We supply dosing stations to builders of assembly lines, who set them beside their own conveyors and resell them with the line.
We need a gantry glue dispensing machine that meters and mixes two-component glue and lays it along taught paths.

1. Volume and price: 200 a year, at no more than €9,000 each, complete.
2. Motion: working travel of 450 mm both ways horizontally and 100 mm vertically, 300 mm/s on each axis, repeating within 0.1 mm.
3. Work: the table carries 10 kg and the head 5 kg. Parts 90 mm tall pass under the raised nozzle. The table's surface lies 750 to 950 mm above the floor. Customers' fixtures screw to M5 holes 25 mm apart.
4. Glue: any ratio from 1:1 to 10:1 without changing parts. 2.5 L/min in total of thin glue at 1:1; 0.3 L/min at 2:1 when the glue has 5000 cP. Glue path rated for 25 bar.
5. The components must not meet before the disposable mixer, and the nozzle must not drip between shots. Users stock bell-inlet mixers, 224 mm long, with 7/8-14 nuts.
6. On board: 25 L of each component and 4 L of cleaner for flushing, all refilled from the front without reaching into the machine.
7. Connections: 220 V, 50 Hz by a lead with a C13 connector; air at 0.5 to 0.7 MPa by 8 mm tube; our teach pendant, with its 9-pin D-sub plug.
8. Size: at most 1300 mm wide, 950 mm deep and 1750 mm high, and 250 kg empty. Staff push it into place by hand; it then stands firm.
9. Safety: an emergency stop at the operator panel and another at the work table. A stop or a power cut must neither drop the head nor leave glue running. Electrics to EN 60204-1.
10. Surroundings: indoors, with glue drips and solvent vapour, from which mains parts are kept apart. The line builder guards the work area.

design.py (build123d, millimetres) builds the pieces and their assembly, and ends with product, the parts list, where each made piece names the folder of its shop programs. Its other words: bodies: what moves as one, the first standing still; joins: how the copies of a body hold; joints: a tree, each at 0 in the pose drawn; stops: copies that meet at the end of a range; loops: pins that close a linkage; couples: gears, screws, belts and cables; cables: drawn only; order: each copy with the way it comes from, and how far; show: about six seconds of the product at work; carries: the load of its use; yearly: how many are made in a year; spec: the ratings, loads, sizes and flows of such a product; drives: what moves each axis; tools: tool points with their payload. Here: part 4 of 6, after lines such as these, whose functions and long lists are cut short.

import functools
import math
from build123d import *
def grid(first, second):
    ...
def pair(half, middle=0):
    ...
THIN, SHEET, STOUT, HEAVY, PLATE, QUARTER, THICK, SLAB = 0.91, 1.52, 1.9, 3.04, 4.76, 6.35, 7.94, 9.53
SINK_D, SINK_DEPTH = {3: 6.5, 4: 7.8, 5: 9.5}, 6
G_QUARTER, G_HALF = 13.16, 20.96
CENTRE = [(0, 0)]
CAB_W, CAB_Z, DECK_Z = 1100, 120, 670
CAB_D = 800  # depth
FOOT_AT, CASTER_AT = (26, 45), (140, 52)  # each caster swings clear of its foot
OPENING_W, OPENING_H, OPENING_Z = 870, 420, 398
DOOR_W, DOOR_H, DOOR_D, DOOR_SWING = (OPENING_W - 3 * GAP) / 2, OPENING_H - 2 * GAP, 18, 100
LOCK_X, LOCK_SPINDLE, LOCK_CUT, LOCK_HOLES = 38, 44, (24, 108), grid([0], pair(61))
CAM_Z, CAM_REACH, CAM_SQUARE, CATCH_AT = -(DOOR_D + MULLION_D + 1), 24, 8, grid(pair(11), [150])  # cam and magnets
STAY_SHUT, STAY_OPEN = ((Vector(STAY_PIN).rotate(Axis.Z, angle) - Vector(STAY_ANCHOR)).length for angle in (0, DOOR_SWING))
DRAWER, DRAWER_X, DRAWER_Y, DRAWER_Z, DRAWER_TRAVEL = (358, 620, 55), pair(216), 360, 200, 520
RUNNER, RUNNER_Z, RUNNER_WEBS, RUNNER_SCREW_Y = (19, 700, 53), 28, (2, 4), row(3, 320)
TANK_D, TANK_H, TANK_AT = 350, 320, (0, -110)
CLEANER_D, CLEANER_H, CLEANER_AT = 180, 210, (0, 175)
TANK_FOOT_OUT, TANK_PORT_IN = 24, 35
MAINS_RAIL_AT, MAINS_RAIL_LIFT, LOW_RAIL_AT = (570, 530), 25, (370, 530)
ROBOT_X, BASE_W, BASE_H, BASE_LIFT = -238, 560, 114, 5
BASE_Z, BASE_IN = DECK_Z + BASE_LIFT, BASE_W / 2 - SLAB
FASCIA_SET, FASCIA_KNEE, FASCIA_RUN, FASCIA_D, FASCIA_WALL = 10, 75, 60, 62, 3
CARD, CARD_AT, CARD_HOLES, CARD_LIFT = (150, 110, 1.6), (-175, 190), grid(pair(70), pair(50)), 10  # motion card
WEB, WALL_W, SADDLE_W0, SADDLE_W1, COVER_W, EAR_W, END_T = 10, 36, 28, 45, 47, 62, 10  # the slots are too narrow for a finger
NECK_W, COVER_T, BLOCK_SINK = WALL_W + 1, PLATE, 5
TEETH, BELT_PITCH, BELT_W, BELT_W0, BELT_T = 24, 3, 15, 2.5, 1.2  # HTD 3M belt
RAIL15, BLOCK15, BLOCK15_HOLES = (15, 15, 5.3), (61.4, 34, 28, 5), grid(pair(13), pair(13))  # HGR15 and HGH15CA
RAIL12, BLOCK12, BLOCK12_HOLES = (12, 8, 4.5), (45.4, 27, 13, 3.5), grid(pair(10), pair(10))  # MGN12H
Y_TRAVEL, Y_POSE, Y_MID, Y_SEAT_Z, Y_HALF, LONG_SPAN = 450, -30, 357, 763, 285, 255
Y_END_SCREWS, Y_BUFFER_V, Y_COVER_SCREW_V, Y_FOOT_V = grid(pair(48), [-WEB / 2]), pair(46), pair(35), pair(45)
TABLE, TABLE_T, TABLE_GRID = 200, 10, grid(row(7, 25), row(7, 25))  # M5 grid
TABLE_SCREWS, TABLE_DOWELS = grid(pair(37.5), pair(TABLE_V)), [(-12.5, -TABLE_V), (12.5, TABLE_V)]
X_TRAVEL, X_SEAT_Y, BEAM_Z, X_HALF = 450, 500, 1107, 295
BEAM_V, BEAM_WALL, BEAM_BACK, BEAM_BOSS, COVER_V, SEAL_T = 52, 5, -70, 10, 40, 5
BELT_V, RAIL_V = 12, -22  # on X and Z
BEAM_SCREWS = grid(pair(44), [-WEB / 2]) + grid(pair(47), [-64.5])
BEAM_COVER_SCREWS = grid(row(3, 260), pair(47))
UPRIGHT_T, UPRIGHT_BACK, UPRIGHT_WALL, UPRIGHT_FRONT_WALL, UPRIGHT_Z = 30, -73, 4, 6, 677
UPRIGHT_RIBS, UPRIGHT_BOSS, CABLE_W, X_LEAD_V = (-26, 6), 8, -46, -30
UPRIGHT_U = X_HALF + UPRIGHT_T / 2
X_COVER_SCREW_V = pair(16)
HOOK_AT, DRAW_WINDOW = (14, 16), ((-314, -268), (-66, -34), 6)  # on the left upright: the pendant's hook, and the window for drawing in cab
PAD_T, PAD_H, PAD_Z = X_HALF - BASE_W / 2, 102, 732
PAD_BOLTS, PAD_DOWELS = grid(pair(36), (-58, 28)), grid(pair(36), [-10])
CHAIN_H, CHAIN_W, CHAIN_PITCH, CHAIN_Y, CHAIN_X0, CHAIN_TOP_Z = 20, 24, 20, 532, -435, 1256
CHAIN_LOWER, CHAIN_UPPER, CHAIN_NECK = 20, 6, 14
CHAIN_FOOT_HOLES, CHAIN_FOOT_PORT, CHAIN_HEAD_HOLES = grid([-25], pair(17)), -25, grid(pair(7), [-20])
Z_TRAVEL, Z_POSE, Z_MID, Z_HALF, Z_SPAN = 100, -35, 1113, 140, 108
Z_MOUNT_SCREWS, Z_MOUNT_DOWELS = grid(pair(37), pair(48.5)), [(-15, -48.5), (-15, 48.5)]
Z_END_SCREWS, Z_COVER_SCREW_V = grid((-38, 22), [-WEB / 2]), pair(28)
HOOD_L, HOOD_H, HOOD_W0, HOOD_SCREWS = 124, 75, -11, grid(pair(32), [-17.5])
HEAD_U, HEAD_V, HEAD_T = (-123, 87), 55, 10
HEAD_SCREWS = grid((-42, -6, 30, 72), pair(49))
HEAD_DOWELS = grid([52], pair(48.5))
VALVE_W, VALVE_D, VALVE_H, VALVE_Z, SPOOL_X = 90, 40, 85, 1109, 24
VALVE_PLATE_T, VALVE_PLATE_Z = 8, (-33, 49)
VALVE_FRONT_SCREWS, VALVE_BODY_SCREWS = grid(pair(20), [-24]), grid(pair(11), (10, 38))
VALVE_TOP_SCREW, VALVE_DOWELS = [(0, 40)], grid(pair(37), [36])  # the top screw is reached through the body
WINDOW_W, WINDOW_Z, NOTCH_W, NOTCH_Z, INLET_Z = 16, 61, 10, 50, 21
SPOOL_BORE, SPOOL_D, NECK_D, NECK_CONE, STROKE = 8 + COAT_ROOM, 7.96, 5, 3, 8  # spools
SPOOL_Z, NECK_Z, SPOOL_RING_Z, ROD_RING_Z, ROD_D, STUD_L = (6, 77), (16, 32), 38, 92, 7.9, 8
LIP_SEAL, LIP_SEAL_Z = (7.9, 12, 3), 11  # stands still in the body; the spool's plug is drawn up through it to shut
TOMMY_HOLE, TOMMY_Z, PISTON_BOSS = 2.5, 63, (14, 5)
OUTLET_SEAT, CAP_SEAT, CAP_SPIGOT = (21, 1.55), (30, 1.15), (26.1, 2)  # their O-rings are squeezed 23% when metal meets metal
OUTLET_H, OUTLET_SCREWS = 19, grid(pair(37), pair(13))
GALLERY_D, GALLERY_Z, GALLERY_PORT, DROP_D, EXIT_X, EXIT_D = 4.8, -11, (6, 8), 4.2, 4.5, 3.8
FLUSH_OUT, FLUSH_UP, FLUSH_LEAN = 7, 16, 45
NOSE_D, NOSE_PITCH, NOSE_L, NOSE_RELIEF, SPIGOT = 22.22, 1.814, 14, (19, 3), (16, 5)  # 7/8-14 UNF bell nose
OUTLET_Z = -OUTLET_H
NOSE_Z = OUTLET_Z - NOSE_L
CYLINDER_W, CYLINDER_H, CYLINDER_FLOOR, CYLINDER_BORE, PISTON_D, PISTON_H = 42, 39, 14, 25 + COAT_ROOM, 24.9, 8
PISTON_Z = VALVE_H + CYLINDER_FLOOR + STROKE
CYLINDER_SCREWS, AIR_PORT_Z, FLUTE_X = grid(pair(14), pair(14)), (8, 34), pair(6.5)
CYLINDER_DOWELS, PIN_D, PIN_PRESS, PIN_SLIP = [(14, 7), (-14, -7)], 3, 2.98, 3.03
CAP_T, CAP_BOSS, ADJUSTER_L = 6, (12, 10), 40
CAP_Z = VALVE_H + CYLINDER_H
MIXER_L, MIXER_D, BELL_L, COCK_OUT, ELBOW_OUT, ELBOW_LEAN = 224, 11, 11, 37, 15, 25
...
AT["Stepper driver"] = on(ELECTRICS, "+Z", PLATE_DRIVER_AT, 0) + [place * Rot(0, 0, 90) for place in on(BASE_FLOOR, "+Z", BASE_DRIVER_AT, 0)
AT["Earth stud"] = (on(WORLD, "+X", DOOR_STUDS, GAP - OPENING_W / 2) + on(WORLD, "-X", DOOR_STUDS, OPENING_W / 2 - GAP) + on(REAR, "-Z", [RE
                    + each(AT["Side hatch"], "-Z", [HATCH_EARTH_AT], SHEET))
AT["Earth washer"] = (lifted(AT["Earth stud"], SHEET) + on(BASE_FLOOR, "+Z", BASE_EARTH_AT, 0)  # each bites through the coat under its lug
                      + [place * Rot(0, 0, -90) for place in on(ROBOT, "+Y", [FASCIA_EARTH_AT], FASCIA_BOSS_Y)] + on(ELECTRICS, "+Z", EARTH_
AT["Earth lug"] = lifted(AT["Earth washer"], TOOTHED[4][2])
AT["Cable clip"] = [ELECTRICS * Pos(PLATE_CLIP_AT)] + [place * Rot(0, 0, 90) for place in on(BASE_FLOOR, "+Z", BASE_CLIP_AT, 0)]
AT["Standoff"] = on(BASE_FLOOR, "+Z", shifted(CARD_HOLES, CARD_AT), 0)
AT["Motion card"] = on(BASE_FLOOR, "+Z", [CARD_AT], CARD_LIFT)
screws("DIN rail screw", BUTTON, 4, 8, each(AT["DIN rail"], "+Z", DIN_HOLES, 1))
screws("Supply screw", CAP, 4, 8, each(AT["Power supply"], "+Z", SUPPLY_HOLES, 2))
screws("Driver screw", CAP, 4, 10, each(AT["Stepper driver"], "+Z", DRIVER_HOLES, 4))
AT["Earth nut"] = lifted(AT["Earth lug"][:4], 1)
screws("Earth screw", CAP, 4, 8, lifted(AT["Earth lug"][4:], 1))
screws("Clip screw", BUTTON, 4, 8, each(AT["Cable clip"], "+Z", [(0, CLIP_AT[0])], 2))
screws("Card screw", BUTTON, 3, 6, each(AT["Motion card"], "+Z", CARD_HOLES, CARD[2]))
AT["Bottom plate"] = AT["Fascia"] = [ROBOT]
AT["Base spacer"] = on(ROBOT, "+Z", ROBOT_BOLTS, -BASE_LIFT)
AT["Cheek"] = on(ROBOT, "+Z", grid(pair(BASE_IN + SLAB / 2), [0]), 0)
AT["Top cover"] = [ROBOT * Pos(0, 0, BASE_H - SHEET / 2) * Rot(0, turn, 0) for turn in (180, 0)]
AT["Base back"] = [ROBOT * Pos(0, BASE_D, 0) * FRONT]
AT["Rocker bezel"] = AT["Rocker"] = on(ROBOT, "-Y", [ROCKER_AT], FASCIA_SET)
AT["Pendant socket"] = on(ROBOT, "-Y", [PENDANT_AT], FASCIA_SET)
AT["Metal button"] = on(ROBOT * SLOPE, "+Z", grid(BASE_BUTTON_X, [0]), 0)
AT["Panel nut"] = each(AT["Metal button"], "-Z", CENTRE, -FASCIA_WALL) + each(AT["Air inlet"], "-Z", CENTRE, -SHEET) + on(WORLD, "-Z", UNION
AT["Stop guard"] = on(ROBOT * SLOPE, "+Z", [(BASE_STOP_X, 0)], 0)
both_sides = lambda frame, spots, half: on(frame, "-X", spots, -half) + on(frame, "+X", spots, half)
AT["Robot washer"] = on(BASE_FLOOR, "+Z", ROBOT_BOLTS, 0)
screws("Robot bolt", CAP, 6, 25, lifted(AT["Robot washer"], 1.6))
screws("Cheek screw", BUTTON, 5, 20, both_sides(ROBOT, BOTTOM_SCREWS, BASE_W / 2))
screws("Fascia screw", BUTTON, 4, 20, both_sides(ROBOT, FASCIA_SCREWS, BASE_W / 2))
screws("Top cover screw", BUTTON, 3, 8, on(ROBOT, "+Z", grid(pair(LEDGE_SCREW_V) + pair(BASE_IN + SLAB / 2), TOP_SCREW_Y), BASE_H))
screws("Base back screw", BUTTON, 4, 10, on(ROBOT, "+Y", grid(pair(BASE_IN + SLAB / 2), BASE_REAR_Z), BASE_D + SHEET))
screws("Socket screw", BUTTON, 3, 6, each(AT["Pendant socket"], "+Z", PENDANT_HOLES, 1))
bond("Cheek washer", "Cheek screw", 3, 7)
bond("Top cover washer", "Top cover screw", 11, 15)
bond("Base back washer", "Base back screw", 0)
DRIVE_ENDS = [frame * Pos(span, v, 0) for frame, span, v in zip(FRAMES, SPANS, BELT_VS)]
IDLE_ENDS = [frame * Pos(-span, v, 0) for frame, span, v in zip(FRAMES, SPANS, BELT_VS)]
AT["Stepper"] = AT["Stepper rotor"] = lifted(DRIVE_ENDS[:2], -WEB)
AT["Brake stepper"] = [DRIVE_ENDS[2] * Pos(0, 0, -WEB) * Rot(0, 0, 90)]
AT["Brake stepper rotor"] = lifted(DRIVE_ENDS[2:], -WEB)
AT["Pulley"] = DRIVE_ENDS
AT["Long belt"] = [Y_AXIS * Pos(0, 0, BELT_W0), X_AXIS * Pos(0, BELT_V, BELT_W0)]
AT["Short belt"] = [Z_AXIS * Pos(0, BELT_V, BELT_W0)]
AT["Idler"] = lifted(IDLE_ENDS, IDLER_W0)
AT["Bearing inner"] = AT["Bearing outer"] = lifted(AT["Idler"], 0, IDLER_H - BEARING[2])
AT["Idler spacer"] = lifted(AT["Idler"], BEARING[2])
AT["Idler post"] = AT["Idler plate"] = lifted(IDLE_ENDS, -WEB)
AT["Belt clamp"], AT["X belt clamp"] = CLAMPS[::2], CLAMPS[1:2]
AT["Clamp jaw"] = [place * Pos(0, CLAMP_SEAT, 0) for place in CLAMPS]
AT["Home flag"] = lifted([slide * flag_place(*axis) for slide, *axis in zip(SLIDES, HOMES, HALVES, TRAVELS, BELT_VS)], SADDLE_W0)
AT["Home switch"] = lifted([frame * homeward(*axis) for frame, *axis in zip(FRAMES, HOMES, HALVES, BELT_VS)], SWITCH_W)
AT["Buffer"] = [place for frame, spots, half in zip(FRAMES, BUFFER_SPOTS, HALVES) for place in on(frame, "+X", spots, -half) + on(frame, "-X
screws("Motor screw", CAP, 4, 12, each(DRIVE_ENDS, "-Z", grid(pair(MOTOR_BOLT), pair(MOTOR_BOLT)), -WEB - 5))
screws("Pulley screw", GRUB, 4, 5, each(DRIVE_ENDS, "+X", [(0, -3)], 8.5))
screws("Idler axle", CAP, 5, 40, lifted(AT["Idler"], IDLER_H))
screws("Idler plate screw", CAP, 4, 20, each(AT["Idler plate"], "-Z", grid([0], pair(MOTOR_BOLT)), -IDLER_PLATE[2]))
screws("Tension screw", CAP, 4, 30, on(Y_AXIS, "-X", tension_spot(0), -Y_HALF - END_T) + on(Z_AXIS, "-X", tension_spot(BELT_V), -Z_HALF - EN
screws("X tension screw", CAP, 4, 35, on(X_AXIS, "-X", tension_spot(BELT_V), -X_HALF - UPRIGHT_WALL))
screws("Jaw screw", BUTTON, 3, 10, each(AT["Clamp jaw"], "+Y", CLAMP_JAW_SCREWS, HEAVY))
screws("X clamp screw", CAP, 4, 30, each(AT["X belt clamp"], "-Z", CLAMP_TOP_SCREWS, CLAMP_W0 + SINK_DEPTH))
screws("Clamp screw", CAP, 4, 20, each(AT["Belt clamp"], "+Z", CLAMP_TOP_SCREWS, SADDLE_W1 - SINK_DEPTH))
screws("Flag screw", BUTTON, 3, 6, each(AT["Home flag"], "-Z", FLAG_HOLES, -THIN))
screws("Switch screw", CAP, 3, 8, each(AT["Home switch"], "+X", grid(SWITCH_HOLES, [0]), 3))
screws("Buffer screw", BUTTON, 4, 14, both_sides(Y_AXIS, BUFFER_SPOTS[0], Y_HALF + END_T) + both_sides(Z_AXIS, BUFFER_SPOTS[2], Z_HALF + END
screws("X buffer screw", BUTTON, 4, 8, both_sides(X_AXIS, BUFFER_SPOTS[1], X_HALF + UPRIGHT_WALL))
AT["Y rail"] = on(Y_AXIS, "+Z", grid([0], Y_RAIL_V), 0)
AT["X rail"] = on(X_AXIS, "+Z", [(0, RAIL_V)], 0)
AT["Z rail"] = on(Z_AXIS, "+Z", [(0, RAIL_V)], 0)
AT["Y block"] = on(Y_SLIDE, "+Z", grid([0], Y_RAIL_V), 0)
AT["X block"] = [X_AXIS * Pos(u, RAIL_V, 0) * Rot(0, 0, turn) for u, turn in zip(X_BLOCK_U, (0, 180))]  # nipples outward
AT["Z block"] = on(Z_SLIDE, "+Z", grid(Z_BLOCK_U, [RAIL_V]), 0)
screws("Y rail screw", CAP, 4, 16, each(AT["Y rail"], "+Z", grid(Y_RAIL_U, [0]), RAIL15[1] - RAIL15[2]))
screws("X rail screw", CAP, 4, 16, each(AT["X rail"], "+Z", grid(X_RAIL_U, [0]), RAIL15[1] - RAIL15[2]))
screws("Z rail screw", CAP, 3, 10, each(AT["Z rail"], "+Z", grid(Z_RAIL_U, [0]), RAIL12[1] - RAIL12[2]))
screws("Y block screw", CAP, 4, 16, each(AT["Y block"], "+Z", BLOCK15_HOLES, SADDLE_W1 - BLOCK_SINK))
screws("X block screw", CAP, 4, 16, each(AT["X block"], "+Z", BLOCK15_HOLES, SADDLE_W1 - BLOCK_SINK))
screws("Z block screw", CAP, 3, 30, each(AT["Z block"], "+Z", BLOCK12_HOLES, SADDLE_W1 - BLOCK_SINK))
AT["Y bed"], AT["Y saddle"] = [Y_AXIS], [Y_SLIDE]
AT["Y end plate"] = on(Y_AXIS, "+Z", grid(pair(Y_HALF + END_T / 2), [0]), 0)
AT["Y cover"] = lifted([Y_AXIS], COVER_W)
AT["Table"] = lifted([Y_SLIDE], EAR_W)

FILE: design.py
AT["Saddle dowel"] = on(Y_SLIDE, "+Z", TABLE_DOWELS, EAR_W - 9) + on(X_AXIS, "+Z", Z_MOUNT_DOWELS, EAR_W - 9) + on(Z_SLIDE, "+Z", HEAD_DOWELS, EAR_W - 9)
screws("Y end screw", CAP, 5, 20, both_sides(Y_AXIS, Y_END_SCREWS, Y_HALF + END_T))
screws("Y foot screw", BUTTON, 5, 20, each(AT["Y end plate"], "-Z", grid([0], Y_FOOT_V), BASE_Z - Y_SEAT_Z))
screws("Y cover screw", BUTTON, 4, 10, each(AT["Y end plate"], "+Z", grid([0], Y_COVER_SCREW_V), COVER_W + COVER_T))
screws("Table screw", CAP, 5, 12, each(AT["Table"], "+Z", TABLE_SCREWS, TABLE_T - SINK_DEPTH))

# Bridge
PADS = X_AXIS * Pos(0, PAD_Z - BEAM_Z, 0)
AT["Upright pad"] = on(PADS, "+Z", grid(pair(X_HALF - PAD_T / 2), [0]), 0)
AT["Pad dowel"] = both_sides(PADS, PAD_DOWELS, BASE_W / 2 - 9)
AT["Left upright"], AT["Right upright"] = ([X_AXIS * Pos(u, 0, 0)] for u in pair(UPRIGHT_U))
AT["Pad bush"] = on(PADS, "+X", [(0, CABLE_W)], -X_HALF - UPRIGHT_WALL) + on(PADS, "-X", [(0, CABLE_W)], X_HALF + UPRIGHT_WALL)
AT["Upright grommet"] = on(X_AXIS, "+X", [(0, CABLE_W)], -X_HALF - UPRIGHT_WALL) + on(X_AXIS, "-X", [(X_LEAD_V, CABLE_W)], X_HALF + UPRIGHT_WALL)
AT["Upright sleeve"] = both_sides(PADS, PAD_BOLTS, X_HALF + UPRIGHT_WALL)
AT["Upright cap"] = on(X_AXIS, "+Z", grid(pair(UPRIGHT_U), [BEAM_V]), 0)
AT["Pendant hook"] = on(X_AXIS, "-X", [HOOK_AT], -X_HALF - UPRIGHT_T)
AT["Beam"] = AT["X saddle"] = [X_AXIS]
AT["Beam cover"], AT["Beam back"] = lifted([X_AXIS], COVER_W), lifted([X_AXIS], BEAM_BACK)
AT["Slot seal"] = on(X_AXIS, "+Z", grid([0], pair((BEAM_V - BEAM_WALL + COVER_V) / 2)), WALL_W)
AT["Chain foot"] = [Pos(CHAIN_X0, CHAIN_Y, BEAM_Z + BEAM_V + CHAIN_H / 2)]
AT["Chain head"] = [Pos(ROBOT_X + HOOD_V, CHAIN_Y, CHAIN_TOP_Z)]
AT["Chain link"] = [AT["Chain foot"][0] * Pos(k * CHAIN_PITCH, 0, 0) for k in range(CHAIN_LOWER)] + [AT["Chain head"][0] * Pos(CHAIN_NECK + k * CHAIN_PITCH, 0, 0) for k in range(CHAIN_UPPER)]
screws("Upright bolt", BUTTON, 8, 55, both_sides(PADS, PAD_BOLTS, X_HALF + UPRIGHT_T))
screws("Beam screw", CAP, 5, 16, both_sides(X_AXIS, BEAM_SCREWS, X_HALF + UPRIGHT_WALL))
screws("Upright cap screw", BUTTON, 3, 10, each(AT["Upright cap"], "+Y", grid([0], UPRIGHT_RIBS), HEAVY))
screws("Beam cover screw", BUTTON, 5, 10, on(X_AXIS, "+Z", grid(pair(UPRIGHT_U), X_COVER_SCREW_V), COVER_W + COVER_T))
screws("Beam back screw", BUTTON, 4, 8, on(X_AXIS, "-Z", BEAM_COVER_SCREWS, BEAM_BACK - SHEET))
screws("Chain screw", BUTTON, 3, 8, each(AT["Chain foot"], "+Z", CHAIN_FOOT_HOLES, 3 - CHAIN_H / 2) + each(AT["Chain head"], "+X", CHAIN_HEAD_HOLES, 3))

# Z axis
AT["Z body"], AT["Z saddle"] = [Z_AXIS], [Z_SLIDE]
AT["Z end plate"] = on(Z_AXIS, "+Z", grid(pair(Z_HALF + END_T / 2), [0]), 0)
AT["Z cover"] = lifted([Z_AXIS], COVER_W)
AT["Motor hood"] = [Z_AXIS * Pos(Z_HALF + END_T, 0, 0)]
AT["Head plate"] = lifted([Z_SLIDE], EAR_W)
screws("Z body screw", CAP, 5, 12, on(X_AXIS, "+Z", Z_MOUNT_SCREWS, EAR_W + WEB - SINK_DEPTH))
screws("Z end screw", BUTTON, 5, 20, both_sides(Z_AXIS, Z_END_SCREWS, Z_HALF + END_T))
screws("Z cover screw", BUTTON, 4, 10, each(AT["Z end plate"], "+Z", grid([0], Z_COVER_SCREW_V), COVER_W + COVER_T))
clinch("Hood nut", 3, "Motor hood", each(AT["Chain head"], "-X", CHAIN_HEAD_HOLES, -SHEET))
screws("Hood screw", BUTTON, 4, 10, each(AT["Motor hood"], "+X", HOOD_SCREWS, SHEET))
screws("Head screw", CAP, 4, 20, each(AT["Head plate"], "+Z", HEAD_SCREWS, HEAD_T))

# Twin valve: side A on the left, side B on the right
SIDES = [VALVE * Rot(0, 0, turn) * Pos(SPOOL_X, 0, 0) for turn in (180, 0)]
AT["Valve body"] = AT["Outlet block"] = [VALVE]
AT["Outlet seal"], AT["Lip seal"] = lifted(SIDES, -OUTLET_SEAT[1] / 2), lifted(SIDES, LIP_SEAL_Z - 0.1)
AT["Valve dowel"] = on(VALVE, "+Y", VALVE_DOWELS, VALVE_D / 2 - 9)
AT["Cylinder dowel"] = each(SIDES, "+Z", CYLINDER_DOWELS, VALVE_H - 5)
AT["Valve plate"] = [VALVE * Pos(0, VALVE_D / 2, 0)]
AT["Spool"] = AT["Piston"] = AT["Seal gland"] = SIDES
AT["Spool seal"] = lifted(SIDES, SPOOL_RING_Z)
AT["Rod seal"] = lifted(SIDES, ROD_RING_Z)
AT["Piston seal"] = lifted(SIDES, PISTON_Z + PISTON_H / 2)
AT["Air cylinder"] = lifted(SIDES, VALVE_H)
AT["Cap seal"], AT["Cylinder cap"] = lifted(SIDES, CAP_Z - CAP_SEAT[1] / 2), lifted(SIDES, CAP_Z)
AT["Adjuster seal"] = lifted(AT["Cylinder cap"], CAP_T + CAP_BOSS[1])
AT["Adjuster nut"] = lifted(AT["Adjuster seal"], 1)
AT["Adjuster collar"] = lifted(AT["Adjuster nut"], 4.7)
AT["Gallery plug"], AT["Flush valve"] = ([side * Pos(VALVE_W / 2 - SPOOL_X, 0, GALLERY_Z) * Rot(-FLUSH_LEAN, 0, 0)] for side in SIDES)
AT["Tube elbow"] = [Pos(TUBE_ELBOW_AT) * Rot(0, -125, 0)]
AT["Air elbow"] = [place * Pos(CYLINDER_W / 2, 0, z) * Rot(side * lean, 0, 0) for place, side in zip(AT["Air cylinder"], (-1, 1)) for z, lean in zip(AIR_PORT_Z, (ELBOW_LEAN, 0))]
AT["Inlet cock"] = [side * Pos(VALVE_W / 2 - SPOOL_X, 0, INLET_Z) for side in SIDES]
AT["Cock knob"] = each(AT["Inlet cock"], "+X", CENTRE, 0)
AT["Mixer tube"] = AT["Mixer nut"] = lifted([VALVE], NOSE_Z)
AT["Mixer element"] = lifted(AT["Mixer tube"], 24 - MIXER_L)
screws("Valve body screw", CAP, 4, 10, each(AT["Valve plate"], "+Y", VALVE_BODY_SCREWS, VALVE_PLATE_T - SINK_DEPTH))
screws("Valve plate screw", CAP, 5, 16, each(AT["Valve plate"], "-Y", VALVE_FRONT_SCREWS + VALVE_TOP_SCREW, 0))
screws("Outlet screw", CAP, 4, 20, on(VALVE, "-Z", OUTLET_SCREWS, OUTLET_Z + SINK_DEPTH))
screws("Cylinder screw", CAP, 4, 55, each(AT["Cylinder cap"], "+Z", CYLINDER_SCREWS, CAP_T))
screws("Adjuster", CAP, 5, ADJUSTER_L, lifted(SIDES, PISTON_Z + PISTON_H + PISTON_BOSS[1] + ADJUSTER_L))

# Post and air
AIR = Pos(*AIR_AT, DECK_Z)
AT["Post flange"] = [Pos(*POST_AT, DECK_Z)]
AT["Post"] = lifted(AT["Post flange"], THICK)
AT["Post bush"] = each(AT["Post"], "-Z", CENTRE, 0)
AT["Post cap"] = [Pos(*POST_AT, POST_TOP - POST_CAP_H)]
AT["Air column"] = [Pos(*COLUMN_AT, DECK_Z)]
AT["Solenoid valve"] = each(AT["Air column"], "+Y", grid([0], SOLENOID_Z), COLUMN[1] / 2)
AT["Air bracket"], AT["Air manifold"] = [AIR], lifted([AIR], MANIFOLD_Z)
AT["Regulator"], AT["Air cock"] = ([AIR * Pos(x, 0, MANIFOLD_Z + MANIFOLD[2])] for x in MANIFOLD_PORT_X)
AT["Air cock handle"] = AT["Air cock"]
AT["Slide valve"] = AT["Slide sleeve"] = lifted(AT["Regulator"], 55)
AT["Air fitting"] = [place * Rot(0, 0, 90) for place in each(AT["Air manifold"], "+X", [(0, 9)], MANIFOLD[0] / 2)]
screws("Post screw", CAP, 6, 20, each(AT["Post flange"], "+Z", POST_SCREWS, THICK))
screws("Post cap screw", GRUB, 5, 6, each(AT["Post cap"], "+Y", [(0, POST_CAP_SEAT / 2)], POST_D / 2 + 6))
screws("Column screw", CAP, 8, 25, each(AT["Air column"], "-Z", COLUMN_CORES, -HEAVY - THICK))
screws("Solenoid screw", CAP, 3, 25, each(AT["Solenoid valve"], "+Z", SOLENOID_HOLES, 18))
screws("Air bracket screw", CAP, 5, 12, on(AIR, "+Z", AIR_BRACKET_SCREWS, PLATE))
screws("Manifold screw", CAP, 4, 10, each(AT["Air manifold"], "+Y", MANIFOLD_SCREWS, MANIFOLD[1] / 2 + PLATE))

# Pumps
AT["Drip tray"] = [Pos(*TRAY_AT, DECK_Z)]
AT["Pump bracket"] = on(WORLD, "+Z", grid([PUMP_X], PUMP_Y), DECK_Z)
along_pump = lambda x, way: [place * Plane((x, 0, PUMP_AXIS), (0, way, 0), (way, 0, 0)).location for place in AT["Pump bracket"]]

AT["Gear pump"] = AT["Pump shaft"] = along_pump(-BRACKET[0] / 2, 1)
AT["Pump motor"] = AT["Pump motor shaft"] = along_pump(BRACKET[0] / 2, -1)
AT["Coupling"] = along_pump(0, 1)
AT["Relief valve"] = each(AT["Gear pump"], "+X", [(0, PUMP_PORT_Z)], PUMP_SIDE)
AT["Pressure sensor"] = each(AT["Gear pump"], "-X", [(0, PUMP_PORT_Z)], -PUMP_SIDE)
AT["Hose union"] = on(WORLD, "+Z", UNION_AT, DECK_Z)
AT["Bleed bend"] = [Pos(spot) for spot in BLEED_AT]
AT["Coupling guard"] = lifted(AT["Pump bracket"], QUARTER)
screws("Pump bracket screw", CAP, 6, 16, each(AT["Coupling guard"], "+Z", BRACKET_SCREWS, SHEET))
screws("Pump screw", CAP, 5, 14, each(AT["Gear pump"], "-Z", FLANGE_HOLES, -8))
screws("Pump motor screw", CAP, 5, 14, each(AT["Pump motor"], "-Z", FLANGE_HOLES, -8))
screws("Coupling screw", GRUB, 5, 10, each(AT["Coupling"], "+Y", grid([0], pair(18)), 15))

# Console
AT["Console shell"] = AT["Console back"] = AT["Console sill"] = [CONSOLE]
AT["Console rim"] = AT["Console panel"] = [FACE]
AT["Touchscreen"] = AT["Screen mask"] = AT["Screen glass"] = on(FACE, "+Z", [SCREEN_AT], STOUT)
AT["Screen clip"] = [FACE * Pos(SCREEN_AT) * Rot(0, 0, turn) * Pos(SCREEN_CUT[0] / 2, s, 0) for turn in (0, 180) for s in CLIP_S]
AT["Legend plate"] = on(FACE, "+Z", grid([CONTROL_X], CONTROL_S), STOUT)
AT["Selector switch"], AT["Start button"] = lifted(AT["Legend plate"][:1], 2), lifted(AT["Legend plate"][1:2], 2)
AT["Stop button"] = lifted(AT["Legend plate"][2:] + AT["Stop guard"], 2)
AT["Selector knob"] = [AT["Selector switch"][0] * Pos(0, 0, 10) * Rot(0, 0, 45)]
AT["Start cap"], AT["Stop head"] = lifted(AT["Start button"], 10), lifted(AT["Stop button"], 10)
AT["Control nut"] = each(AT["Legend plate"], "-Z", CENTRE, -STOUT) + each(AT["Stop guard"], "-Z", CENTRE, -FASCIA_WALL)
AT["Lamp stand"] = AT["Lamp buzzer"] = AT["Lamp lens"] = on(CONSOLE, "+Z", [LAMP_AT], CONSOLE_H)
screws("Screen screw", BUTTON, 4, 8, each(AT["Touchscreen"], "-Z", SCREEN_NUTS, -SCREEN_D - SHEET))
screws("Panel screw", BUTTON, 4, 6, on(FACE, "+Z", FACE_SCREWS, STOUT))
clinch("Lamp nut", 3, "Console back", each(AT["Lamp stand"], "-Z", LAMP_HOLES, -SHEET))
screws("Lamp screw", BUTTON, 3, 10, each(AT["Lamp stand"], "+Z", LAMP_HOLES, 6))
screws("Console screw", CAP, 5, 10, on(CONSOLE, "+Z", CONSOLE_SCREWS, HEAVY))


# ---------------------------------------------------------------- pieces
ALU, PROFILE, ALU_SHEET = "aluminium 6061-T6", "aluminium 6063-T6", "aluminium 5052-H32"
STEEL, DC01, INOX = "mild steel S235", "steel DC01", "stainless steel 304"
GREY, WHITE, SILVER, BLACK = "#bdbdb6 paint", "#deded8 paint", "#c9cacc paint", "#18181a anodised"
MADE = {
    (STEEL, GREY): ["Front leg", "Rear leg", "Long rail", "Cross rail", "Mullion", "Corner plate", "Hinge lug", "Stay block", "Stay lug", "Door tongue", "Deck", "Post doubler", "Column doubler",
                    "Pump bracket", "Air bracket"],
    (DC01, GREY): ["Corner post", "Floor", "Front surround", "Left side", "Right side", "Side hatch", "Rear panel", "Electrics plate", "Left door", "Right door",
                   "Runner bearer", "Drawer", "Coupling guard", "Motor cover"],
    (DC01, WHITE): ["Console shell", "Console back", "Console sill", "Console panel"],
    (STEEL, WHITE): ["Console rim"],
    (STEEL, "zinc steel"): ["Door stay"],
    (DC01, SILVER): ["Top cover", "Base back", "Beam back", "Motor hood"],
    (DC01, "zinc steel"): ["Lock cam", "Clamp jaw", "Home flag", "Screen clip"],
    (ALU_SHEET, "aluminium"): ["Y cover", "Beam cover", "Z cover", "Upright cap"],
    (PROFILE, "aluminium"): ["Fascia", "Y bed", "Beam", "Left upright", "Right upright", "Air column"],
    (ALU, "aluminium"): ["Bottom plate", "Cheek", "Base spacer", "Idler plate", "Belt clamp", "X belt clamp", "Y end plate", "Y saddle", "Table", "Upright pad", "X saddle",
                         "Z body", "Z end plate", "Z saddle", "Head plate", "Air cylinder", "Cylinder cap", "Air manifold"],
    (ALU, BLACK): ["Valve plate", "Valve body", "Outlet block", "Post cap"],
    ("stainless steel 303", "stainless steel"): ["Spool", "Piston", "Seal gland", "Adjuster collar"],
    ("free-cutting steel 11SMnPb30", "zinc steel"): ["Idler post", "Idler spacer", "Upright sleeve"],
    (INOX, "stainless steel"): ["Post", "Post flange"],
    ("HDPE", "#bdbdb6 plastic"): ["Drip tray"],
    ("foam", "black rubber"): ["Slot seal"],
    ("FR4", "green plastic"): ["Motion card"],
}
PITCH = {3: 0.5, 4: 0.7, 5: 0.8, 6: 1, 12: 1.75, 19: 1, 22: 1, G_QUARTER: 1.337, G_HALF: 1.814, NOSE_D: NOSE_PITCH}


def threads(male, d, axis, spots, start, end):
    return [{"male": male, "d": d, "pitch": PITCH[d], "from": point(axis, spot, start), "to": point(axis, spot, end)} for spot in spots]


def stud(d, start, end, axis="Z"):
    return threads(True, d, axis, CENTRE, start, end)


def tapped(d, spots, start, end, axis="Z"):
    return threads(False, d, axis, spots, start, end)


def unit(name, material, finish, grams, cut=()):
    return {"bought": name, "material": material, "finish": finish, "grams": grams, **({"threads": cut} if cut else {})}


CASTER, FOOT, LOCK = "swivel caster 80 mm with brake, 100 kg", "levelling foot M12 x 120, pad 80", "swing-handle cabinet lock with detent"
STEPPER, BRAKE_STEPPER = "stepper motor NEMA 23, 1.2 N m, 24 V 2.8 A", "stepper motor NEMA 23, 2 N m, 24 V 3 A, with power-off brake 2 N m"
GEAR_MOTOR, PUMP = "stepper motor NEMA 23, 2.2 N m, 24 V 4 A, with planetary gearbox 5:1", "gear metering pump 12 cc a turn, with bypass port and fittings"
DRAWER_SLIDE, ISOLATOR = "ball-bearing drawer slide 700, travel 520, 100 kg a pair, with hold-in and hold-out detent", "lockable rotary main switch 250 V 20 A, two poles"
Y_GUIDE, X_GUIDE, Z_GUIDE = "linear ball guide HGH15CA, rail 520", "linear ball guide HGH15CA, rail 580", "linear ball guide MGN12H, rail 220"
CHAIN, HMI, LAMP = "cable chain 15 x 17, R 43, with end brackets", "touchscreen 7 inch, 24 V 6 W", "folding LED signal lamp 24 V 3 W with buzzer"
ROCKER_SWITCH, STOP, START, SELECTOR = "rocker switch 250 V 16 A, two poles", "emergency stop button 22 mm, two NC contacts", "push button 22 mm, NO", "selector switch 22 mm"
COCK, MIXER, SLIDE_VALVE, AIR_COCK = "angle ball valve G1/4", "static mixer 8-21, bell inlet", "hand slide valve G1/4", "mini ball valve G1/4 with twin 6 mm outlet"
STAINLESS, ZINC, NICKEL, DARK, BRASS, HARD = "stainless steel", "zinc steel", "chrome", "black plastic", "brass CW617N", "bearing steel 100Cr6"
BOUGHT = {
    "Caster plate": unit(CASTER, DC01, ZINC, 180), "Caster fork": unit(CASTER, DC01, ZINC, 300), "Caster wheel": unit(CASTER, "PA6", "#f0e2ae plastic", 140),
    "Foot": unit(FOOT, STEEL, NICKEL, 300, stud(12, 33, 153)), "Foot pad": unit(FOOT, "rubber NBR", "#e2571e plastic", 60),
    "Foot nut": {"bought": "ISO4032 M12"}, "Foot lock nut": {"bought": "ISO4035 M12"},
    "Rivet nut": unit("flush rivet nut M4", STEEL, ZINC, 1.5, tapped(4, CENTRE, 0, 10)),
    "Earth stud": {"bought": "STUD M4x10"}, "Earth nut": {"bought": "ISO4032 M4"}, "Cable clip": unit("screw-down cable clip, 6 mm", "PA6", DARK, 1),
    "Post bush": unit("cable bush 36 x 19", "TPU", "black rubber", 6), "Pad bush": unit("cable bush 22 x 28.5", "rubber EPDM", "black rubber", 5),
    "Upright grommet": unit("rubber grommet for a 22 mm hole", "rubber EPDM", "black rubber", 2),
    "Grommet": unit("rubber grommet for a 36 mm hole", "rubber EPDM", "black rubber", 3),
    "Plate grommet": unit("membrane grommet for a 36 mm hole, IP54", "rubber EPDM", "black rubber", 5),
    "Filter fan": unit("filter fan 92 mm, 24 V 3 W", "ABS", "#8f8c90 plastic", 220),
    "Isolator": unit(ISOLATOR, "PA6 V0", "#f2c40c plastic", 110), "Isolator knob": unit(ISOLATOR, "PA6 V0", "#e02424 plastic", 20),
    "Runner": unit(DRAWER_SLIDE, DC01, ZINC, 950), "Runner slide": unit(DRAWER_SLIDE, DC01, ZINC, 900, tapped(5, SLIDE_SCREWS, RUNNER[0], RUNNER[0] - RUNNER_WEBS[1], "X")),
    "Mains inlet": unit("mains inlet IEC C14, 250 V 10 A", "PA6 V0", DARK, 15),
    "Pivot washer": unit("nylon washer 6.4 x 12 x 3", "PA6", "white plastic", 0.3),
    "Pivot screw": unit("precision shoulder screw 6 x 5, M5 x 6", "alloy steel 42CrMo4", "blackened steel", 5, stud(5, -5, -11)),
    "Stay screw": unit("precision shoulder screw 6 x 4, M5 x 6", "alloy steel 42CrMo4", "blackened steel", 5, stud(5, -4, -10)),
    "Door magnet": unit("pot magnet 12 mm with M4 stud", STEEL, ZINC, 14, stud(4, 0, -8)),
    "Lock body": unit(LOCK, "zinc", NICKEL, 170, tapped(4, LOCK_HOLES, 0, 6)), "Lock handle": unit(LOCK, "zinc", "#8b8b8b paint", 120, tapped(5, CENTRE, CAM_Z - 2.8, CAM_Z + 9)),
    "Glue tank": unit("stainless pressure tank 30 L", INOX, STAINLESS, 12000, tapped(G_HALF, grid(pair(TANK_D / 2 - TANK_PORT_IN), [0]), TANK_H + 16, TANK_H + 4)
                      + tapped(G_QUARTER, CENTRE, TANK_H + 16, TANK_H + 4)),
    "Cleaner tank": unit("stainless pressure tank 5 L", INOX, STAINLESS, 4000, tapped(G_HALF, grid(pair(CLEANER_D / 2 - TANK_PORT_IN), [0]), CLEANER_H + 16, CLEANER_H + 4)
                         + tapped(G_QUARTER, CENTRE, CLEANER_H + 16, CLEANER_H + 4)),
    "Tank valve": unit("angle ball valve G1/2 with strainer", INOX, STAINLESS, 320, stud(G_HALF, 0, -11)),
    "Cleaner valve": unit("solenoid valve 2/2 G1/2, normally shut, EPDM seals, 24 V 5 W, 4 mm outlet", INOX, STAINLESS, 320, stud(G_HALF, 0, -11)),
    "Tank regulator": unit("tank air regulator G1/4 with gauge and 0.3 MPa safety valve", BRASS, NICKEL, 180, stud(G_QUARTER, 0, -8)),
    "Level switch": unit("level sensor G1/2 x 250, 24 V", INOX, STAINLESS, 150, stud(G_HALF, 0, -11)),
    "Cleaner level switch": unit("level sensor G1/2 x 200, 24 V", INOX, STAINLESS, 140, stud(G_HALF, 0, -11)),
    "DIN rail": unit("DIN rail 35 x 7.5 x 160", DC01, ZINC, 50),
    "Breaker": unit("earth-leakage circuit breaker 230 V 6 A 30 mA", "PA6 V0", "white plastic", 200),
    "Terminal block": unit("terminal block, 9 ways, 24 A", "PA6 V0", "grey plastic", 90),
    "Fuse block": unit("fuse terminal block, 5 ways with 0 V returns, for 5 x 20 fuses", "PA6 V0", DARK, 85),
    "Contactor": unit("contactor 18 A, four poles and two mirror contacts, coil 24 V", "PA6 V0", "#50555a plastic", 330),
    "Safety relay": unit("safety relay 24 V 2 W, two channels, monitored reset, three NO contacts", "PA6 V0", "#f2c40c plastic", 190),
    "PLC": unit("PLC 24 V 8 W, 16 in, 16 out, two pulse outputs, two analogue inputs", "PC-ABS V0", "#3b3f44 plastic", 450),
    "Power supply": unit("enclosed power supply 230 V to 24 V 14.6 A, fused, with terminal cover", ALU_SHEET, "aluminium", 760),
    "Stepper driver": unit("stepper driver DM542, 24 V 4.2 A", "PC-ABS V0", DARK, 230),
    "Earth lug": unit("earth ring terminal M4", "copper", "tin", 1), "Earth washer": unit("toothed lock washer DIN 6797 A 4.3", "spring steel", ZINC, 0.1),
    "Cheek washer": unit("toothed lock washer DIN 6797 A 5.3", "spring steel", ZINC, 0.2), "Top cover washer": unit("toothed lock washer DIN 6797 A 3.2", "spring steel", ZINC, 0.05),
    "Base back washer": unit("toothed lock washer DIN 6797 A 4.3", "spring steel", ZINC, 0.1), "Robot washer": {"bought": "ISO7089 M6"},
    "Rail standoff": unit("hexagon standoff M4 x 25, male-female", "brass C360", "brass", 9, stud(4, 0, -6) + tapped(4, CENTRE, MAINS_RAIL_LIFT, MAINS_RAIL_LIFT - 8.5)),
    "Standoff": unit("hexagon standoff M3 x 10, male-female", "brass C360", "brass", 2, stud(3, 0, -6) + tapped(3, CENTRE, CARD_LIFT, CARD_LIFT - 6.5)),
    "Rocker bezel": unit(ROCKER_SWITCH, "PA6 V0", DARK, 10), "Rocker": unit(ROCKER_SWITCH, "PC V0", "#b3141c plastic", 3),
    "Pendant socket": unit("D-sub socket DE-9", "PBT-GF30", DARK, 8),
    "Metal button": unit("metal push button 19 mm, two NO contacts", INOX, STAINLESS, 22, stud(19, 0, -18)),
    "Panel nut": unit("panel nut M19 x 1", BRASS, NICKEL, 4, tapped(19, CENTRE, 0, 3)),
    "Stop guard": unit("stop button guard 22 mm", "PC", "#f2a20c plastic", 14),
    "Stop button": unit(STOP, "PA6", "#c4c4c4 plastic", 40, stud(22, 0, -16)), "Stop head": unit(STOP, "PC", "#e02424 plastic", 12),
    "Start button": unit(START, "PA6", "#c4c4c4 plastic", 35, stud(22, 0, -16)), "Start cap": unit(START, "PC", "#14a878 plastic", 2),
    "Selector switch": unit(SELECTOR, "PA6", "#c4c4c4 plastic", 35, stud(22, 0, -16)), "Selector knob": unit(SELECTOR, "PA6", DARK, 4),
    "Control nut": unit("panel nut M22 x 1", "PA6", DARK, 2, tapped(22, CENTRE, 0, 5)),
    "Legend plate": unit("legend holder 22 mm", "ABS", DARK, 2),
    "Touchscreen": unit(HMI, "PC-ABS", "#c6c5c8 plastic", 520, tapped(4, SCREEN_NUTS, -SCREEN_D, 9 - SCREEN_D)), "Screen mask": unit(HMI, "PET", "#6d6a70 plastic", 6),
    "Screen glass": unit(HMI, "PC", "#959aa6 plastic", 60),
    "Lamp stand": unit(LAMP, "ABS", "#f1f0ec plastic", 190), "Lamp buzzer": unit(LAMP, "ABS", DARK, 6), "Lamp lens": unit(LAMP, "PC", "#e4e2ee plastic", 35),
    "Stepper": unit(STEPPER, STEEL, "black paint", 480), "Stepper rotor": unit(STEPPER, "steel C45", "steel", 220),
    "Brake stepper": unit(BRAKE_STEPPER, STEEL, "black paint", 1180), "Brake stepper rotor": unit(BRAKE_STEPPER, "steel C45", "steel", 320),
    "Pulley": unit("timing pulley HTD 3M, 24 teeth, bore 8", ALU, "aluminium", 22, tapped(4, [(0, -3)], 9, 4, "X")),
    "Idler": unit("toothed idler pulley HTD 3M, 24 teeth, for two bearings 625", ALU, "aluminium", 12),
    "Long belt": unit("timing belt HTD 1092-3M-15", "rubber CR", "black rubber", 40), "Short belt": unit("timing belt HTD 504-3M-15", "rubber CR", "black rubber", 19),
    "Bearing inner": {"bought": "BEARING 625"}, "Bearing outer": {"bought": "BEARING 625"},
    "Home switch": unit("slotted photoelectric sensor 24 V, NPN", "PBT-GF30", DARK, 4),
    "Buffer": unit("rubber buffer 10 x 8 with M4 insert", "rubber NR", "black rubber", 2, tapped(4, CENTRE, 0, 5)),
    "Y rail": unit(Y_GUIDE, HARD, "steel", 750), "Y block": unit(Y_GUIDE, HARD, "steel", 180, tapped(4, BLOCK15_HOLES, BLOCK15[2], BLOCK15[2] - BLOCK15[3])),
    "X rail": unit(X_GUIDE, HARD, "steel", 840), "X block": unit(X_GUIDE, HARD, "steel", 180, tapped(4, BLOCK15_HOLES, BLOCK15[2], BLOCK15[2] - BLOCK15[3])),
    "Z rail": unit(Z_GUIDE, HARD, "steel", 143), "Z block": unit(Z_GUIDE, HARD, "steel", 54, tapped(3, BLOCK12_HOLES, BLOCK12[2], BLOCK12[2] - BLOCK12[3])),
    "Saddle dowel": {"bought": "ISO2338 5x16"}, "Pad dowel": {"bought": "ISO2338 5x28"}, "Valve dowel": {"bought": "ISO2338 5x24"}, "Cylinder dowel": {"bought": "ISO2338 3x10"},
    "Pendant hook": unit("screw hook M4 with collar", INOX, STAINLESS, 5, stud(4, 0, -6)),
    "Chain foot": unit(CHAIN, "PA6", DARK, 5), "Chain head": unit(CHAIN, "PA6", DARK, 4), "Chain link": unit(CHAIN, "PA6", DARK, 3),
    "Spool seal": {"bought": "ORING 5.5x1.5", "material": "rubber EPDM"}, "Rod seal": {"bought": "ORING 7.5x1.5", "material": "rubber NBR"}, "Piston seal": {"bought": "ORING 21x2", "material": "rubber NBR"},
    "Outlet seal": {"bought": "ORING 16x2", "material": "rubber EPDM"}, "Cap seal": {"bought": "ORING 26x1.5", "material": "rubber NBR"},
    "Lip seal": unit("spring-energised PTFE rod seal 8 x 12 x 2.8", "PTFE", "white plastic", 0.4),
    "Flush valve": unit("check valve elbow M6, 40 bar, EPDM seat, 4 mm tube", INOX, STAINLESS, 10, stud(GALLERY_PORT[0], 0, -5, "X")),
    "Gallery plug": unit("screw plug M6 with sealing ring", INOX, STAINLESS, 2, stud(GALLERY_PORT[0], 0, -5, "X")),
    "Tube elbow": unit("push-in union elbow, 4 mm tube", BRASS, NICKEL, 12),
    "Adjuster seal": unit("thread sealing washer M5, steel with a bonded lip", STEEL, ZINC, 0.4), "Adjuster nut": {"bought": "ISO4032 M5"},
    "Air elbow": unit("push-in elbow M5 with throttle, 6 mm tube", BRASS, NICKEL, 7, stud(5, 0, -4, "X")),
    "Inlet cock": unit(COCK, INOX, NICKEL, 110, stud(G_QUARTER, 0, -9, "X")), "Cock knob": unit(COCK, "PA6", DARK, 7),
    "Mixer tube": unit(MIXER, "PP", "clear", 9), "Mixer element": unit(MIXER, "PP", "#d8557a plastic", 2),
    "Mixer nut": unit("mixer retaining nut 7/8-14", "PP", "#26262a plastic", 7, tapped(NOSE_D, CENTRE, 12, -2)),
    "Regulator": unit("air regulator G1/4 with gauge, 1 MPa", "zinc", DARK, 230, stud(G_QUARTER, 0, -8) + tapped(G_QUARTER, CENTRE, 55, 45)),
    "Slide valve": unit(SLIDE_VALVE, BRASS, NICKEL, 60, stud(G_QUARTER, 0, -8)), "Slide sleeve": unit(SLIDE_VALVE, ALU, "#1c7fc4 paint", 35),
    "Air cock": unit(AIR_COCK, BRASS, NICKEL, 35, stud(G_QUARTER, 0, -8)), "Air cock handle": unit(AIR_COCK, "PA6", "#b82424 plastic", 2),
    "Air fitting": unit("triple branch push-in fitting G1/4, 6 mm tubes", BRASS, NICKEL, 18, stud(G_QUARTER, 0, -8)),
    "Air inlet": unit("bulkhead push-in union, 8 mm tubes", BRASS, NICKEL, 40, stud(19, 0, -12)),
    "Solenoid valve": unit("solenoid valve 5/2 with spring return, 24 V 2.5 W", ALU, "aluminium", 130),

    "Gear pump": unit(PUMP, INOX, STAINLESS, 2230, [port for side in (-1, 1) for port in tapped(G_QUARTER, [(0, PUMP_PORT_Z)], side * PUMP_SIDE, side * (PUMP_SIDE - 11), "X")]),
    "Pump shaft": unit(PUMP, "tool steel O1", "steel", 200),
    "Relief valve": unit("cartridge relief valve G1/4, set to 20 bar", INOX, STAINLESS, 75, stud(G_QUARTER, 0, -9)),
    "Pressure sensor": unit("flush pressure sensor G1/4, 40 bar, 24 V", INOX, STAINLESS, 60, stud(G_QUARTER, 0, -9)),
    "Hose union": unit("bulkhead reducing union, 1/2 inch to 5/16 inch hose", INOX, STAINLESS, 110, stud(19, 0, -12)),
    "Pump motor": unit(GEAR_MOTOR, STEEL, "black paint", 1950), "Pump motor shaft": unit(GEAR_MOTOR, "steel C45", "steel", 100),
    "Coupling": unit("flexible jaw coupling 30 x 54, bores 12", ALU, "aluminium", 80, tapped(5, grid([0], pair(18)), 15, 6, "Y")),
    "Bleed bend": unit("hose return bend 1/2 inch with bleed screw", INOX, STAINLESS, 90),
}
PIECES = {name: {"folder": name.lower().replace(" ", "_"), "material": material, "finish": finish} for (material, finish), names in MADE.items() for name in names}
PIECES |= BOUGHT | {name: {"bought": f"{standard} M{d}x{length}"} for name, (standard, d, length) in SCREWS.items()}
PIECES |= {name: {"bought": f"CLINCH M{d}"} for name, (d, _) in CLINCHED.items()}
PIECES["Adjuster"] = unit("stroke adjusting screw M5 x 40, threaded up to its socket head", INOX, STAINLESS, 8, stud(5, 0, -ADJUSTER_L))
PIECES["Corner plate"]["threads"] = tapped(12, [FOOT_AT], *pair(SLAB / 2))
PIECES["Cylinder cap"]["threads"] = tapped(5, CENTRE, CAP_T + CAP_BOSS[1], -CAP_SPIGOT[1])
PIECES["Spool"]["threads"] = tapped(4, CENTRE, SPOOL_Z[1], SPOOL_Z[1] - STUD_L - 1)
PIECES["Piston"]["threads"] = stud(4, SPOOL_Z[1] - 2, SPOOL_Z[1] - STUD_L)


# ---------------------------------------------------------------- bodies, joins and joints
def copies(*names):
    """Copies by name: "Pin-2" is that one, "Pin" all of them."""
    return [copy for name in names for copy in ([f"{name}-{k + 1}" for k in range(len(AT[name]))] if name in AT else [name])]


def share(k, count, *names):
    """The k-th of `count` equal shares of each piece's copies."""
    return [copy for name in names for copy in copies(name)[k * len(AT[name]) // count:(k + 1) * len(AT[name]) // count]]


def place_of(copy):
    name, _, number = copy.rpartition("-")
    return AT[name][int(number) - 1]


def spot(frame, *local):
    return [round(c, 2) for c in (frame * Pos(*local or (0, 0, 0))).position]


def way(frame, *local):
    return [round(c, 4) for c in (frame * Pos(*local)).position - frame.position]


def stud_earth(k):
    return [f"Earth {piece}-{k}" for piece in ("stud", "washer", "lug", "nut")]


def screwed_earth(*numbers):
    return [f"Earth {piece}-{k - studs}" for piece, studs in (("washer", 0), ("lug", 0), ("screw", len(AT["Earth stud"]))) for k in numbers]


def tank_set(k):
    return [copies(*names)[k] for names in (("Glue tank", "Cleaner tank"), ("Tank valve", "Cleaner valve"), ["Tank regulator"], ("Level switch", "Cleaner level switch"))]


def joint(name, kind, parent, frame, axis, **more):
    return {"name": name, "type": kind, "on": parent, "moves": more.pop("moves", name), "at": spot(frame), "axis": way(frame, *axis), **more}


AXIS_NAMES, ROTORS, BELTS = "yxz", copies("Stepper rotor", "Brake stepper rotor"), copies("Long belt", "Short belt")
STATORS = copies("Stepper", "Brake stepper")
ON_SADDLE = ("Clamp jaw", "Jaw screw", "Home flag", "Flag screw")
CLAMP_SETS = share(0, 2, "Belt clamp", "Clamp screw"), copies("X belt clamp", "X clamp screw"), share(1, 2, "Belt clamp", "Clamp screw")
AT_ENDS = ("Motor screw", "Idler plate", "Idler post", "Idler spacer", "Bearing inner", "Idler axle", "Idler plate screw", "Home switch", "Switch screw")
LINKS = copies("Chain link")
DRAWER_TANKS = {"left drawer": (2, 0), "right drawer": (1,)}
BODIES = {
    "frame": [],
    "table": copies("Y saddle", "Y block", "Y block screw", "Table", "Table screw") + share(0, 3, *ON_SADDLE) + CLAMP_SETS[0] + share(0, 3, "Saddle dowel"),
    "carriage": copies("X saddle", "X block", "X block screw", "Z body", "Z body screw", "Z rail", "Z rail screw", "Z end plate", "Z end screw", "Z cover", "Z cover screw", "Brake stepper",
                       "Short belt", "Tension screw-2", "Buffer-7", "Buffer-8", "Buffer screw-5", "Buffer screw-6", "Motor hood", "Hood screw", "Hood nut", "Chain head", "Tube elbow")
    + share(1, 3, *ON_SADDLE, "Saddle dowel") + CLAMP_SETS[1] + share(2, 3, *AT_ENDS) + share(1, 2, "Chain screw") + LINKS[CHAIN_LOWER:],
    "head": copies("Z saddle", "Z block", "Z block screw", "Head plate", "Head screw", "Valve plate", "Valve plate screw", "Valve body", "Valve body screw", "Valve dowel", "Lip seal", "Seal gland",
                   "Outlet seal", "Outlet block", "Outlet screw", "Gallery plug", "Flush valve", "Air cylinder", "Cylinder dowel", "Rod seal", "Cap seal", "Cylinder cap", "Cylinder screw",
                   "Adjuster", "Adjuster seal", "Adjuster nut", "Adjuster collar", "Air elbow", "Inlet cock", "Cock knob", "Mixer tube", "Mixer element", "Mixer nut")
    + share(2, 3, *ON_SADDLE, "Saddle dowel") + CLAMP_SETS[2],
    **{f"{a} motor": [ROTORS[k]] + share(k, 3, "Pulley", "Pulley screw") for k, a in enumerate(AXIS_NAMES)},
    **{f"{a} idler": share(k, 3, "Idler", "Bearing outer") for k, a in enumerate(AXIS_NAMES)},
    **{f"spool {a}": share(k, 2, "Spool", "Piston", "Spool seal", "Piston seal") for k, a in enumerate("ab")},
    **{f"pump {a}": share(k, 2, "Pump motor shaft", "Coupling", "Coupling screw", "Pump shaft") for k, a in enumerate("ab")},
    **{f"caster {k}": [fork] for k, fork in enumerate(copies("Caster fork"), 1)},
    **{f"wheel {k}": [wheel] for k, wheel in enumerate(copies("Caster wheel"), 1)},
    "left door": copies("Left door", "Door tongue", "Stay lug-1", "Stay screw-1") + stud_earth(1),
    "right door": copies("Right door", "Lock body", "Lock screw", "Stay lug-2", "Stay screw-2") + stud_earth(2),
    "left stay": ["Door stay-1"],
    "right stay": ["Door stay-2"],
    "lock": copies("Lock handle", "Lock cam", "Cam screw"),
    **{name: share(k, 2, "Drawer", "Drawer nut", "Runner slide", "Drawer screw") + [copy for n in tanks for copy in tank_set(n) + share(n, 3, "Tank screw")]
       for k, (name, tanks) in enumerate(DRAWER_TANKS.items())},
}
JOINTS = [
    joint("y", "slide", "frame", Y_SLIDE * Pos(0, 0, RAIL15[1]), (1, 0, 0), moves="table", range=pair(Y_TRAVEL / 2, -Y_POSE)),
    joint("x", "slide", "frame", X_AXIS * Pos(0, RAIL_V, RAIL15[1]), (1, 0, 0), moves="carriage", range=pair(X_TRAVEL / 2)),
    joint("z", "slide", "carriage", Z_SLIDE * Pos(0, RAIL_V, RAIL12[1]), (1, 0, 0), moves="head", range=pair(Z_TRAVEL / 2, -Z_POSE)),
    *[joint(f"{a} {wheel}", "hinge", parent, ends[k] * Pos(0, 0, BELT_W0 + BELT_W / 2), (0, 0, 1))
      for k, (a, parent) in enumerate(zip(AXIS_NAMES, ("frame", "frame", "carriage"))) for wheel, ends in (("motor", DRIVE_ENDS), ("idler", IDLE_ENDS))],
    *[joint(f"spool {a}", "slide", "head", side * Pos(0, 0, WINDOW_Z), (0, 0, 1), range=[-STROKE, 0]) for a, side in zip("ab", SIDES)],
    *[joint(f"pump {a}", "hinge", "frame", place, (0, 0, 1)) for a, place in zip("ab", AT["Coupling"])],
    *[joint(f"caster {k}", "hinge", "frame", place * Pos(0, 0, -11), (0, 0, 1)) for k, place in enumerate(AT["Caster fork"], 1)],
    *[joint(f"wheel {k}", "hinge", f"caster {k}", place, (0, 0, 1)) for k, place in enumerate(AT["Caster wheel"], 1)],
    joint("left door", "hinge", "frame", Pos(*PIVOTS[0], OPENING_Z), (0, 0, -1), range=[0, DOOR_SWING], after={"lock": 90, "right door": DOOR_SWING}),
    joint("right door", "hinge", "frame", Pos(*PIVOTS[1], OPENING_Z), (0, 0, 1), range=[0, DOOR_SWING], after={"lock": 90}),
    joint("lock", "hinge", "right door", AT["Lock handle"][0], (0, 0, 1), range=[0, 90], holds_by=["Lock body-1", "Lock handle-1"]),  # the handle swings out before it turns
    *[joint(f"{side} stay", "hinge", f"{side} door", place, (0, 0, 1)) for side, place in zip(("left", "right"), AT["Door stay"])],
    *[joint(name, "slide", "frame", AT["Drawer"][k] * Pos(0, 0, RUNNER_Z), (0, -1, 0), range=[0, DRAWER_TRAVEL], holds_by=share(2 * k, 4, "Runner", "Runner slide"),
            after={"lock": 90, "right door": DOOR_SWING, "left door": DOOR_SWING}) for k, name in enumerate(DRAWER_TANKS)],
]
LOOPS = [{"between": [f"{side} stay", "frame"], "type": "slot", "at": spot(place, STAY_SHUT, 0, 0), "axis": [0, 0, 1], "along": way(place, 1, 0, 0)} for side, place in zip(("left", "right"), AT["Door stay"])]
STOPS = [
    *[{"joint": j["name"], "at": end, "between": [runner, buffer]} for j, meets in zip(JOINTS, (
        (("Y saddle-1", "Buffer-1"), ("Y saddle-1", "Buffer-3")), (("X saddle-1", "Buffer-5"), ("X saddle-1", "Buffer-6")), (("Z saddle-1", "Buffer-7"), ("Z saddle-1", "Buffer-8"))))
      for end, (runner, buffer) in zip(j["range"], meets)],
    *[{"joint": f"spool {a}", "at": end, "between": [f"Piston-{k}", f"{other}-{k}"]} for k, a in enumerate("ab", 1) for end, other in ((-STROKE, "Air cylinder"), (0, "Adjuster"))],
    *[{"joint": leaf.lower(), "at": end, "between": meet} for k, leaf in enumerate(("Left door", "Right door"), 1)
      for end, meet in ((0, [f"{leaf}-1", "Mullion-1"]), (DOOR_SWING, [f"Door stay-{k}", f"Stay screw-{k + 2}"]))],
    *[{"joint": name, "at": end, "between": share(2 * k, 4, "Runner slide", "Runner")} for k, name in enumerate(DRAWER_TANKS) for end in (0, DRAWER_TRAVEL)],
]
BELT_LEAD = TEETH * BELT_PITCH
BELT_FORCE = [round(holding * 2000 * math.pi / BELT_LEAD) for holding in (1.2, 1.2, 2)]
PULL_OUT = 0.75  # share of the holding torque that is left at 250 rpm
COUPLES = [couple for k, a in enumerate(AXIS_NAMES, 1) for couple in (
    {"follows": f"{a} motor", "drive": a, "ratio": -360 / BELT_LEAD, "between": [f"Pulley-{k}", CLAMP_SETS[k - 1][0]], "belt": BELTS[k - 1]},
    {"follows": f"{a} idler", "drive": f"{a} motor", "between": [f"Idler-{k}", f"Pulley-{k}"], "belt": BELTS[k - 1]})]
# Pumps: half of the motor's 2.2 N m is left at 600 rpm, so 5:1 at 95% gives 5.2 N m up to 120 rpm, where both give 2.9 L/min of thin glue; under 50 rpm it gives 7.8 N m.
# At 0.35 L/min, 2:1 and 5000 cP, side A needs 15 bar (hoses 7, cock and valve 3, mixer 5): 3.6 N m at 80% pump efficiency.
# The PLC stops both pumps when either pressure passes 18 bar or falls away in a shot. The relief valves open to the suction side at 20 bar, 4.8 N m.
# Spools: rated at 0.5 MPa of air, peak at 0.6 MPa.
DRIVES = [
    *[{"joint": a, "by": [STATORS[k], ROTORS[k]], "rated": round(PULL_OUT * BELT_FORCE[k]), "peak": BELT_FORCE[k], "speed": 300, "brake": a == "z"} for k, a in enumerate(AXIS_NAMES)],
    *[{"joint": f"pump {a}", "by": [f"Pump motor-{k}", f"Pump motor shaft-{k}"], "rated": 5.2, "peak": 10.4, "speed": 720} for k, a in enumerate("ab", 1)],
    *[{"joint": f"spool {a}", "by": [f"Air cylinder-{k}", f"Piston-{k}"], "rated": 220, "peak": 265, "speed": 100} for k, a in enumerate("ab", 1)],
]
LEGS = ["Front leg-1", "Front leg-2", "Rear leg-2", "Rear leg-1"]
LOWER_RAILS, UPPER_RAILS = copies("Cross rail")[:2], copies("Cross rail")[2:]
WELDS = [  # MIG on the frame, TIG stitches on the skins, the console and the post
    *zip(LEGS, copies("Corner plate")), *zip(copies("Corner post"), copies("Corner plate")),
    *[(rail, leg) for k, rail in enumerate(copies("Long rail")) for leg in copies("Rear leg" if k % 2 else "Front leg")],
    *[(f"Cross rail-{k}", f"{leg}-{side}") for k, side in ((1, 1), (2, 2), (3, 1), (6, 2)) for leg in ("Front leg", "Rear leg")],
    *grid(UPPER_RAILS[1:3], share(1, 2, "Long rail")), ("Mullion-1", "Long rail-1"), ("Mullion-1", "Long rail-3"),
    *grid(["Electrics plate-1"], ("Floor-1", UPPER_RAILS[-1], "Front leg-2", "Rear leg-2")),  # a tight seam along the floor
    *grid(["Floor-1"], LOWER_RAILS + share(0, 2, "Long rail") + copies("Runner bearer")),
    *grid(["Deck-1"], UPPER_RAILS + share(1, 2, "Long rail") + copies("Corner post", "Left side", "Right side")),
    *[(lug, f"Front leg-{k // 2 + 1}") for k, lug in enumerate(copies("Hinge lug"))], *[("Front surround-1", other) for other in copies("Front leg", "Long rail-1", "Long rail-3")],
    ("Left side-1", "Floor-1"), ("Right side-1", "Floor-1"), ("Post-1", "Post flange-1"),
    *[("Console shell-1", other) for other in copies("Console sill", "Console back", "Console rim")],  # the sill from inside, so that its underside stays flat
    *grid(copies("Post doubler", "Column doubler"), ("Deck-1", "Long rail-4")), *grid(copies("Stay block"), ["Long rail-3"]),
    *zip(copies("Stay lug"), copies("Left door", "Right door")), ("Door tongue-1", "Left door-1"),
]
# Set screws, piston studs, the cam screw and the screws of all moving parts go in with thread-locker, which is left out here
# Fittings with a G thread, the elbows and the gallery plug seal by a captive ring of their own, which is left out here
JOINS = [
    *[[a, b, "weld"] for a, b in WELDS],
    *[[nut, host, "press"] for name, (_, sheet) in CLINCHED.items() for k, host in enumerate(copies(sheet)) for nut in share(k, len(AT[sheet]), name)],
    *[[pin, sheet, "press"] for pin, sheet in zip(copies("Earth stud"), copies("Left door", "Right door", "Rear panel", "Side hatch"))],
    *[[nut, tube, "crimp"] for nut, tube in zip(copies("Rivet nut"), ["Rear leg-2"] * 3 + ["Rear leg-1"] * 3 + ["Mullion-1"] * 2)],
    *[[ring, f"Idler-{k // 2 + 1}", "press"] for k, ring in enumerate(copies("Bearing outer"))],
    *[[pin, f"{'YXZ'[k // 2]} saddle-1", "press"] for k, pin in enumerate(copies("Saddle dowel"))],
    *[[pin, "Valve body-1", "press"] for pin in copies("Valve dowel", "Cylinder dowel")],
    *[[spacer, "Bottom plate-1", "press"] for spacer in copies("Base spacer")],
    *[[pin, f"Cheek-{k // 2 + 1}", "press"] for k, pin in enumerate(copies("Pad dowel"))],
    *[[seal, "Beam-1", "glue"] for seal in copies("Slot seal")],
    *[[case, rail, "snap"] for rail, cases in zip(copies("DIN rail"), (("Breaker", "Terminal block"), ("Contactor-2", "Fuse block-2"), ("PLC", "Safety relay"), ("Contactor-1", "Fuse block-1")))
      for case in copies(*cases)],
    ["Drip tray-1", "Deck-1", "rests"],
    ["Rocker bezel-1", "Fascia-1", "snap"],
]

# ---------------------------------------------------------------- order of assembly
ABOVE, BELOW, LEFT, RIGHT, AHEAD, BEHIND = [0, 0, 1], [0, 0, -1], [-1, 0, 0], [1, 0, 0], [0, -1, 0], [0, 1, 0]

OUT_BEHIND = [0, CAB_D, 0]
